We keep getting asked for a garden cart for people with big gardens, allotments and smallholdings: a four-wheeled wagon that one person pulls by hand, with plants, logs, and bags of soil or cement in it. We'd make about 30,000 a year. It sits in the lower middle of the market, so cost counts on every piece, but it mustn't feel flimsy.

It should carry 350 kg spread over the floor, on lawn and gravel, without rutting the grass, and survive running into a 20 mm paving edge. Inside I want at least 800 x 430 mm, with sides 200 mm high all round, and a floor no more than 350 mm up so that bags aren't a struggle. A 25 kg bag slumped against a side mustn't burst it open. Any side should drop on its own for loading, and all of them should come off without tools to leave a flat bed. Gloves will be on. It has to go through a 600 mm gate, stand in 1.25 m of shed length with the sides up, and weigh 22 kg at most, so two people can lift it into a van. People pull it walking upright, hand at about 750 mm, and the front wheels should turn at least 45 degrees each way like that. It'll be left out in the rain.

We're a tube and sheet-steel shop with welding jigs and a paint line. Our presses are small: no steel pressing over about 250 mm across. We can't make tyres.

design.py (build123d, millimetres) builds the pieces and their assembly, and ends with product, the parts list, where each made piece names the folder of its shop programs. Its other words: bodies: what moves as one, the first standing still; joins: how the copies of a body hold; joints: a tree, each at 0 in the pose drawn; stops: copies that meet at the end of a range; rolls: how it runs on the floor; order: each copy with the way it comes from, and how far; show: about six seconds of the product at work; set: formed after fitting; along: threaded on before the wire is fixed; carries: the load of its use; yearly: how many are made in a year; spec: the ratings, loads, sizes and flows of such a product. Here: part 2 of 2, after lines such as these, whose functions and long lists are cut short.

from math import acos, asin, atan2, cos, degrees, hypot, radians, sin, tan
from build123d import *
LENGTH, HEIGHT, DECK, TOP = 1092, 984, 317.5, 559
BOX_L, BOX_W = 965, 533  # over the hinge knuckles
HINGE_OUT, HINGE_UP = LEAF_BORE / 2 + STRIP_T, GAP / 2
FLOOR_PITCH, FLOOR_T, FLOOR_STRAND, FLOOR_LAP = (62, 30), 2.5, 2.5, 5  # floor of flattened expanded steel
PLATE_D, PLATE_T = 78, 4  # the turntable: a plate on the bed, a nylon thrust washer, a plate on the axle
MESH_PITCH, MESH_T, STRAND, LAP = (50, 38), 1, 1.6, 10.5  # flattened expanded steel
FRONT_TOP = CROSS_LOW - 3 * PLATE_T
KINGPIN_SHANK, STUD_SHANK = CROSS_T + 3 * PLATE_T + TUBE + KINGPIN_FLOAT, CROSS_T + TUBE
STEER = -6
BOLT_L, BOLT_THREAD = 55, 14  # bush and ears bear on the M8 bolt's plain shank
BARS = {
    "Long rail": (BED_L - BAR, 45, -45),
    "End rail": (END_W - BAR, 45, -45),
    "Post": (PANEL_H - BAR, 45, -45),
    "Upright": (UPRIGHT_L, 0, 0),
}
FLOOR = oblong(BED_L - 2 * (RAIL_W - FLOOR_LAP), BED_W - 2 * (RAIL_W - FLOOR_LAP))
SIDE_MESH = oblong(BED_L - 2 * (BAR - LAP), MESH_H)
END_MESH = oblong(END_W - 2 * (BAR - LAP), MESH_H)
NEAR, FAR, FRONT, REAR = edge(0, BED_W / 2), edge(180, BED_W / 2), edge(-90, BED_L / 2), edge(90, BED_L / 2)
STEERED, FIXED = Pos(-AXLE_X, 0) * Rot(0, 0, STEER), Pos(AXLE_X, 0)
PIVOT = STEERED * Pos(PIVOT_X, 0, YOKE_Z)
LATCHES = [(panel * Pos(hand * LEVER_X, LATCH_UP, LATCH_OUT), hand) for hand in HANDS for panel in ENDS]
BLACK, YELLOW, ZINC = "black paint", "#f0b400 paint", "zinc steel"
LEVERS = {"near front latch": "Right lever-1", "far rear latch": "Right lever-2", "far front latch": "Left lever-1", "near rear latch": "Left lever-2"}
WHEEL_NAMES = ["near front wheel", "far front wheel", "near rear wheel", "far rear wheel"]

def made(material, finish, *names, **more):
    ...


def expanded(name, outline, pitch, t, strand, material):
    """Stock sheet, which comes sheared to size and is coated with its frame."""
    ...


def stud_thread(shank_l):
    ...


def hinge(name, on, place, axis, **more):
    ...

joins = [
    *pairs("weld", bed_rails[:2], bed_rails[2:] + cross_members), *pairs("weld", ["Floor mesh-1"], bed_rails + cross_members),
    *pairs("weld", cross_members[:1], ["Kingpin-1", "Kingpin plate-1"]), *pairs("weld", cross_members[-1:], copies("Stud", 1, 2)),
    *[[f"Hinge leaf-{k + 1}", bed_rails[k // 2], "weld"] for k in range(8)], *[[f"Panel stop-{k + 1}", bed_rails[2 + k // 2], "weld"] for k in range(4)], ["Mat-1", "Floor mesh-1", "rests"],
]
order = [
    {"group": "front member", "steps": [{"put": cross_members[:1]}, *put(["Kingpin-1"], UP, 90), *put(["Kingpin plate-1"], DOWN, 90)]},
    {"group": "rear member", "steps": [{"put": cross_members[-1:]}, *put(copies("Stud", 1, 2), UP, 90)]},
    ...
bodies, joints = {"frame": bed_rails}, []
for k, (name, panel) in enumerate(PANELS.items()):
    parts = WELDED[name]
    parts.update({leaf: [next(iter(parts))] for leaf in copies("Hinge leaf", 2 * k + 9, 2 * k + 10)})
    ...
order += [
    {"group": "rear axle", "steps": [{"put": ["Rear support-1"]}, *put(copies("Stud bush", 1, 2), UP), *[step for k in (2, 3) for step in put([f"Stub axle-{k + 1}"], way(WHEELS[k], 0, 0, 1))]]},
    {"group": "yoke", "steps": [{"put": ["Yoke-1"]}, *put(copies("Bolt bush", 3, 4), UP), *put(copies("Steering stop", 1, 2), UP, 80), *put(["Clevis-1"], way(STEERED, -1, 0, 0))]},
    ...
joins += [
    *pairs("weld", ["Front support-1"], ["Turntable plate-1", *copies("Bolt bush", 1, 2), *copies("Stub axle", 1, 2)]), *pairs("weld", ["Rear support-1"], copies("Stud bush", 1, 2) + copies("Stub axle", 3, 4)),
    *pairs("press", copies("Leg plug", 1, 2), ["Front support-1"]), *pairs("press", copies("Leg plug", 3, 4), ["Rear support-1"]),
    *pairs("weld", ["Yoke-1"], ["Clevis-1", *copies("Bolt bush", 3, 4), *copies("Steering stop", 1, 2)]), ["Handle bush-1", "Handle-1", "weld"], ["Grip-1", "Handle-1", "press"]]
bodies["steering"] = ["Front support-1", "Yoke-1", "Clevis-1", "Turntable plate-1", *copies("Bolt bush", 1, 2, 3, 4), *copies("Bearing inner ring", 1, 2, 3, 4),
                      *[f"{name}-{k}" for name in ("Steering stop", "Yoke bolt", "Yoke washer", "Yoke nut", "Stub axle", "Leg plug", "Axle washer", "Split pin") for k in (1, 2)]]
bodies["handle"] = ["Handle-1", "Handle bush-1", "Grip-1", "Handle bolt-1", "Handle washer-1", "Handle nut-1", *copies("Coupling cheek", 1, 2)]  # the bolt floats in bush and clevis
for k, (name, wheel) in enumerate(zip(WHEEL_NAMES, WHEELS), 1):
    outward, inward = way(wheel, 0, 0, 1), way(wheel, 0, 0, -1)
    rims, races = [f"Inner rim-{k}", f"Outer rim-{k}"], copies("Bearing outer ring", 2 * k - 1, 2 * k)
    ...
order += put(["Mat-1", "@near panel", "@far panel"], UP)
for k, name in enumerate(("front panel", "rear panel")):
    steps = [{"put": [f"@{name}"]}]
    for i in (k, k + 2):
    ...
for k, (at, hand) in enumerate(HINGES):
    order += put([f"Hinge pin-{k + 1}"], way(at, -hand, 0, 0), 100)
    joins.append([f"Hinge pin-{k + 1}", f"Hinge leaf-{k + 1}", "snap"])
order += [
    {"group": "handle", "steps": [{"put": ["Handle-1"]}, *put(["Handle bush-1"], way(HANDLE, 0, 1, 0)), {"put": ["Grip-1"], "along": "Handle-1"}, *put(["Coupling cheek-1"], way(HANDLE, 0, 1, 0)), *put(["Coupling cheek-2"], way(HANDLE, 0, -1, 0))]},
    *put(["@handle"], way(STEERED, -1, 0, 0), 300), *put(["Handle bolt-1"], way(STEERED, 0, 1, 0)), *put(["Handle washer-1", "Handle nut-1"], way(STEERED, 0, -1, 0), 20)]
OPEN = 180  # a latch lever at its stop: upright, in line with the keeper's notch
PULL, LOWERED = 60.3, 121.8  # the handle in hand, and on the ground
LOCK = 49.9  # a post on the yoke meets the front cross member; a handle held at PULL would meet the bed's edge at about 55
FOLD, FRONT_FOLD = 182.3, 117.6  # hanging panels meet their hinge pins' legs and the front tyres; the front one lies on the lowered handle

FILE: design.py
joints = [
    hinge("steering", "frame", STEERED * Pos(0, 0, FRONT_TOP + PLATE_T), (0, 0, 1), range=[-LOCK - STEER, LOCK - STEER], after={"handle": PULL}),
    hinge("handle", "steering", PIVOT, (0, -1, 0), range=[0, LOWERED], holds_by="hand"),
    *joints,
    hinge("near panel", "frame", NEAR * Pos(0, HINGE_UP, HINGE_OUT), (1, 0, 0), range=[0, FOLD], holds_by=["Left keeper-1", "Right lever-1"], after={"near front latch": OPEN, "near rear latch": OPEN}),
    hinge("far panel", "frame", FAR * Pos(0, HINGE_UP, HINGE_OUT), (1, 0, 0), range=[0, FOLD], holds_by=["Right keeper-2", "Left lever-1"], after={"far front latch": OPEN, "far rear latch": OPEN}),
    hinge("front panel", "frame", FRONT * Pos(0, HINGE_UP, HINGE_OUT), (1, 0, 0), range=[0, FRONT_FOLD], holds_by=["Right lever-1", "Left keeper-1"], after={"handle": LOWERED, "near panel": FOLD, "far panel": FOLD}),
    hinge("rear panel", "frame", REAR * Pos(0, HINGE_UP, HINGE_OUT), (1, 0, 0), range=[0, FOLD], holds_by=["Left lever-2", "Right keeper-1"], after={"near panel": FOLD, "far panel": FOLD}),
    *[hinge(name, "front panel" if "front" in name else "rear panel", at, (-1, 0, 0), range=[0, OPEN], holds_by=[f"Wave washer-{k}", f"Latch bracket-{k}"])
      for k, (name, (at, hand)) in enumerate(zip(LEVERS, LATCHES), 1)],
]

product = {
    "name": "Steel mesh garden wagon",
    "yearly": 30000,
    "pieces": {
        **made("mild steel S235", BLACK, "Floor bearer", "Panel stop", "Latch bracket", "Right keeper", "Left keeper"),
        **made("structural steel S355", BLACK, "Bed side", "Bed end", "Front cross member", "Rear cross member", "Kingpin plate", *BARS),
        **made("steel DC01", BLACK, "Hinge leaf"),
        **made("cold-heading steel C10C", BLACK, "Kingpin", threads=stud_thread(KINGPIN_SHANK)),
        **made("cold-heading steel C10C", BLACK, "Stud", threads=stud_thread(STUD_SHANK)),
        **made("PA6", "black plastic", "Thrust washer"),
        **made("spring steel", ZINC, "Hinge pin", flexible=True),
        **made("mild steel S235", ZINC, "Right lever", "Left lever", "Collar"),
        **made("structural steel S355", YELLOW, "Front support", "Rear support", "Turntable plate", "Stub axle", "Yoke", "Steering stop", "Clevis", "Handle"),
        **made("mild steel S235", YELLOW, "Handle bush", "Stud bush", "Bolt bush", "Hub"),
        **made("steel DC01", YELLOW, "Outer rim", "Inner rim"),
        **made("rubber EPDM", "black rubber", "Mat"),
        **made("TPE", "black rubber", "Grip", set=True),
        **made("TPE", "black plastic", "Sleeve"),
        **made("PP", "black plastic", "Coupling cheek"),
        **expanded("Floor mesh", FLOOR, FLOOR_PITCH, FLOOR_T, FLOOR_STRAND, "mild steel S235"),
        **expanded("Side mesh", SIDE_MESH, MESH_PITCH, MESH_T, STRAND, "steel DC01"),
        **expanded("End mesh", END_MESH, MESH_PITCH, MESH_T, STRAND, "steel DC01"),
        "Leg plug": {"bought": "ribbed insert for square tube 25x25x2", "material": "LDPE", "finish": "black plastic"},
        "Handle bolt": {"bought": f"part-threaded hexagon bolt M8x{BOLT_L} 8.8, thread {BOLT_THREAD} long", "material": "bolt steel 23MnB4", "finish": ZINC,
                        "threads": [{"male": True, "d": 8, "pitch": 1.25, "from": [0, 0, BOLT_THREAD - BOLT_L], "to": [0, 0, -BOLT_L]}]},
        "Tyre": {"bought": "pneumatic tyre 4.10/3.50-4, 2 ply, 160 kg", "material": "rubber", "finish": "black rubber", "grams": 500},
        "Inner tube": {"bought": "inner tube 4.10/3.50-4 with valve and cap", "material": "rubber", "finish": "black rubber", "grams": 130},
        "Bearing outer ring": {"bought": "flanged ball bearing 16x35x11", "material": "bearing steel 100Cr6", "finish": ZINC, "grams": 30},
        "Bearing inner ring": {"bought": "flanged ball bearing 16x35x11", "material": "bearing steel 100Cr6", "finish": ZINC, "grams": 15},
        "Split pin": {"bought": "split pin ISO 1234 3.2x28", "material": "mild steel S235", "finish": ZINC, "grams": 1.5, "set": True},
        **{name: {"bought": size, "finish": ZINC} for name, size in {
            "Wave washer": "DIN137 M6", "Latch nut": "ISO7040 M6", "Stud washer": "ISO7089 M12", "Stud nut": "ISO7040 M12", "Axle washer": "ISO7089 M16",
            "Yoke bolt": "ISO4017 M10x70", "Yoke washer": "ISO7089 M10", "Yoke nut": "ISO7040 M10",
            "Handle washer": "ISO7089 M8", "Handle nut": "ISO7040 M8"}.items()},
    },
    "bodies": bodies,
    "joins": joins,
    "joints": joints,
    "stops": [{"joint": joint, "at": at, "between": between} for joint, at, *between in [
        ("handle", 0, "Handle-1", "End rail-4"), ("steering", LOCK - STEER, "Steering stop-2", "Front cross member-1"), ("steering", -LOCK - STEER, "Steering stop-1", "Front cross member-1"),
        ("near panel", 0, "Left keeper-1", "Collar-1"), ("far panel", 0, "Right keeper-2", "Collar-3"), ("near panel", FOLD, "Long rail-2", "Tyre-1"), ("far panel", FOLD, "Long rail-4", "Tyre-2"),
        ("front panel", 0, "End rail-1", "Panel stop-1"), ("rear panel", 0, "End rail-2", "Panel stop-3"), ("front panel", FRONT_FOLD, "End rail-4", "Handle-1"), ("rear panel", FOLD, "Hinge leaf-15", "Hinge pin-7"),
        *[(name, 0, f"Sleeve-{k}", f"Post-{post}") for k, (name, post) in enumerate(zip(LEVERS, (2, 4, 3, 1)), 1)],
        *[(name, OPEN, f"Collar-{k}", f"Latch bracket-{k}") for k, name in enumerate(LEVERS, 1)]]],
    "rolls": {"along": [-1, 0, 0], "wheels": [[name, f"Tyre-{k}"] for k, name in enumerate(WHEEL_NAMES, 1)]},
    "order": order,
    "carries": [{"on": ["Mat-1"], "newtons": 4000}],
    "show": [
        {"move": {"handle": PULL}, "seconds": 1},
        {"move": {"steering": 40}, "seconds": 0.8},
        {"move": {"steering": -STEER}, "seconds": 0.7},
        {"move": {"roll": 400}, "seconds": 1.5},
        {"move": {"near front latch": OPEN, "near rear latch": OPEN}, "seconds": 0.8},
        {"move": {"near panel": 175}, "seconds": 1.2},
    ],
    "spec": {"size": [LENGTH, BOX_W, HEIGHT], "grams": 19700},
}
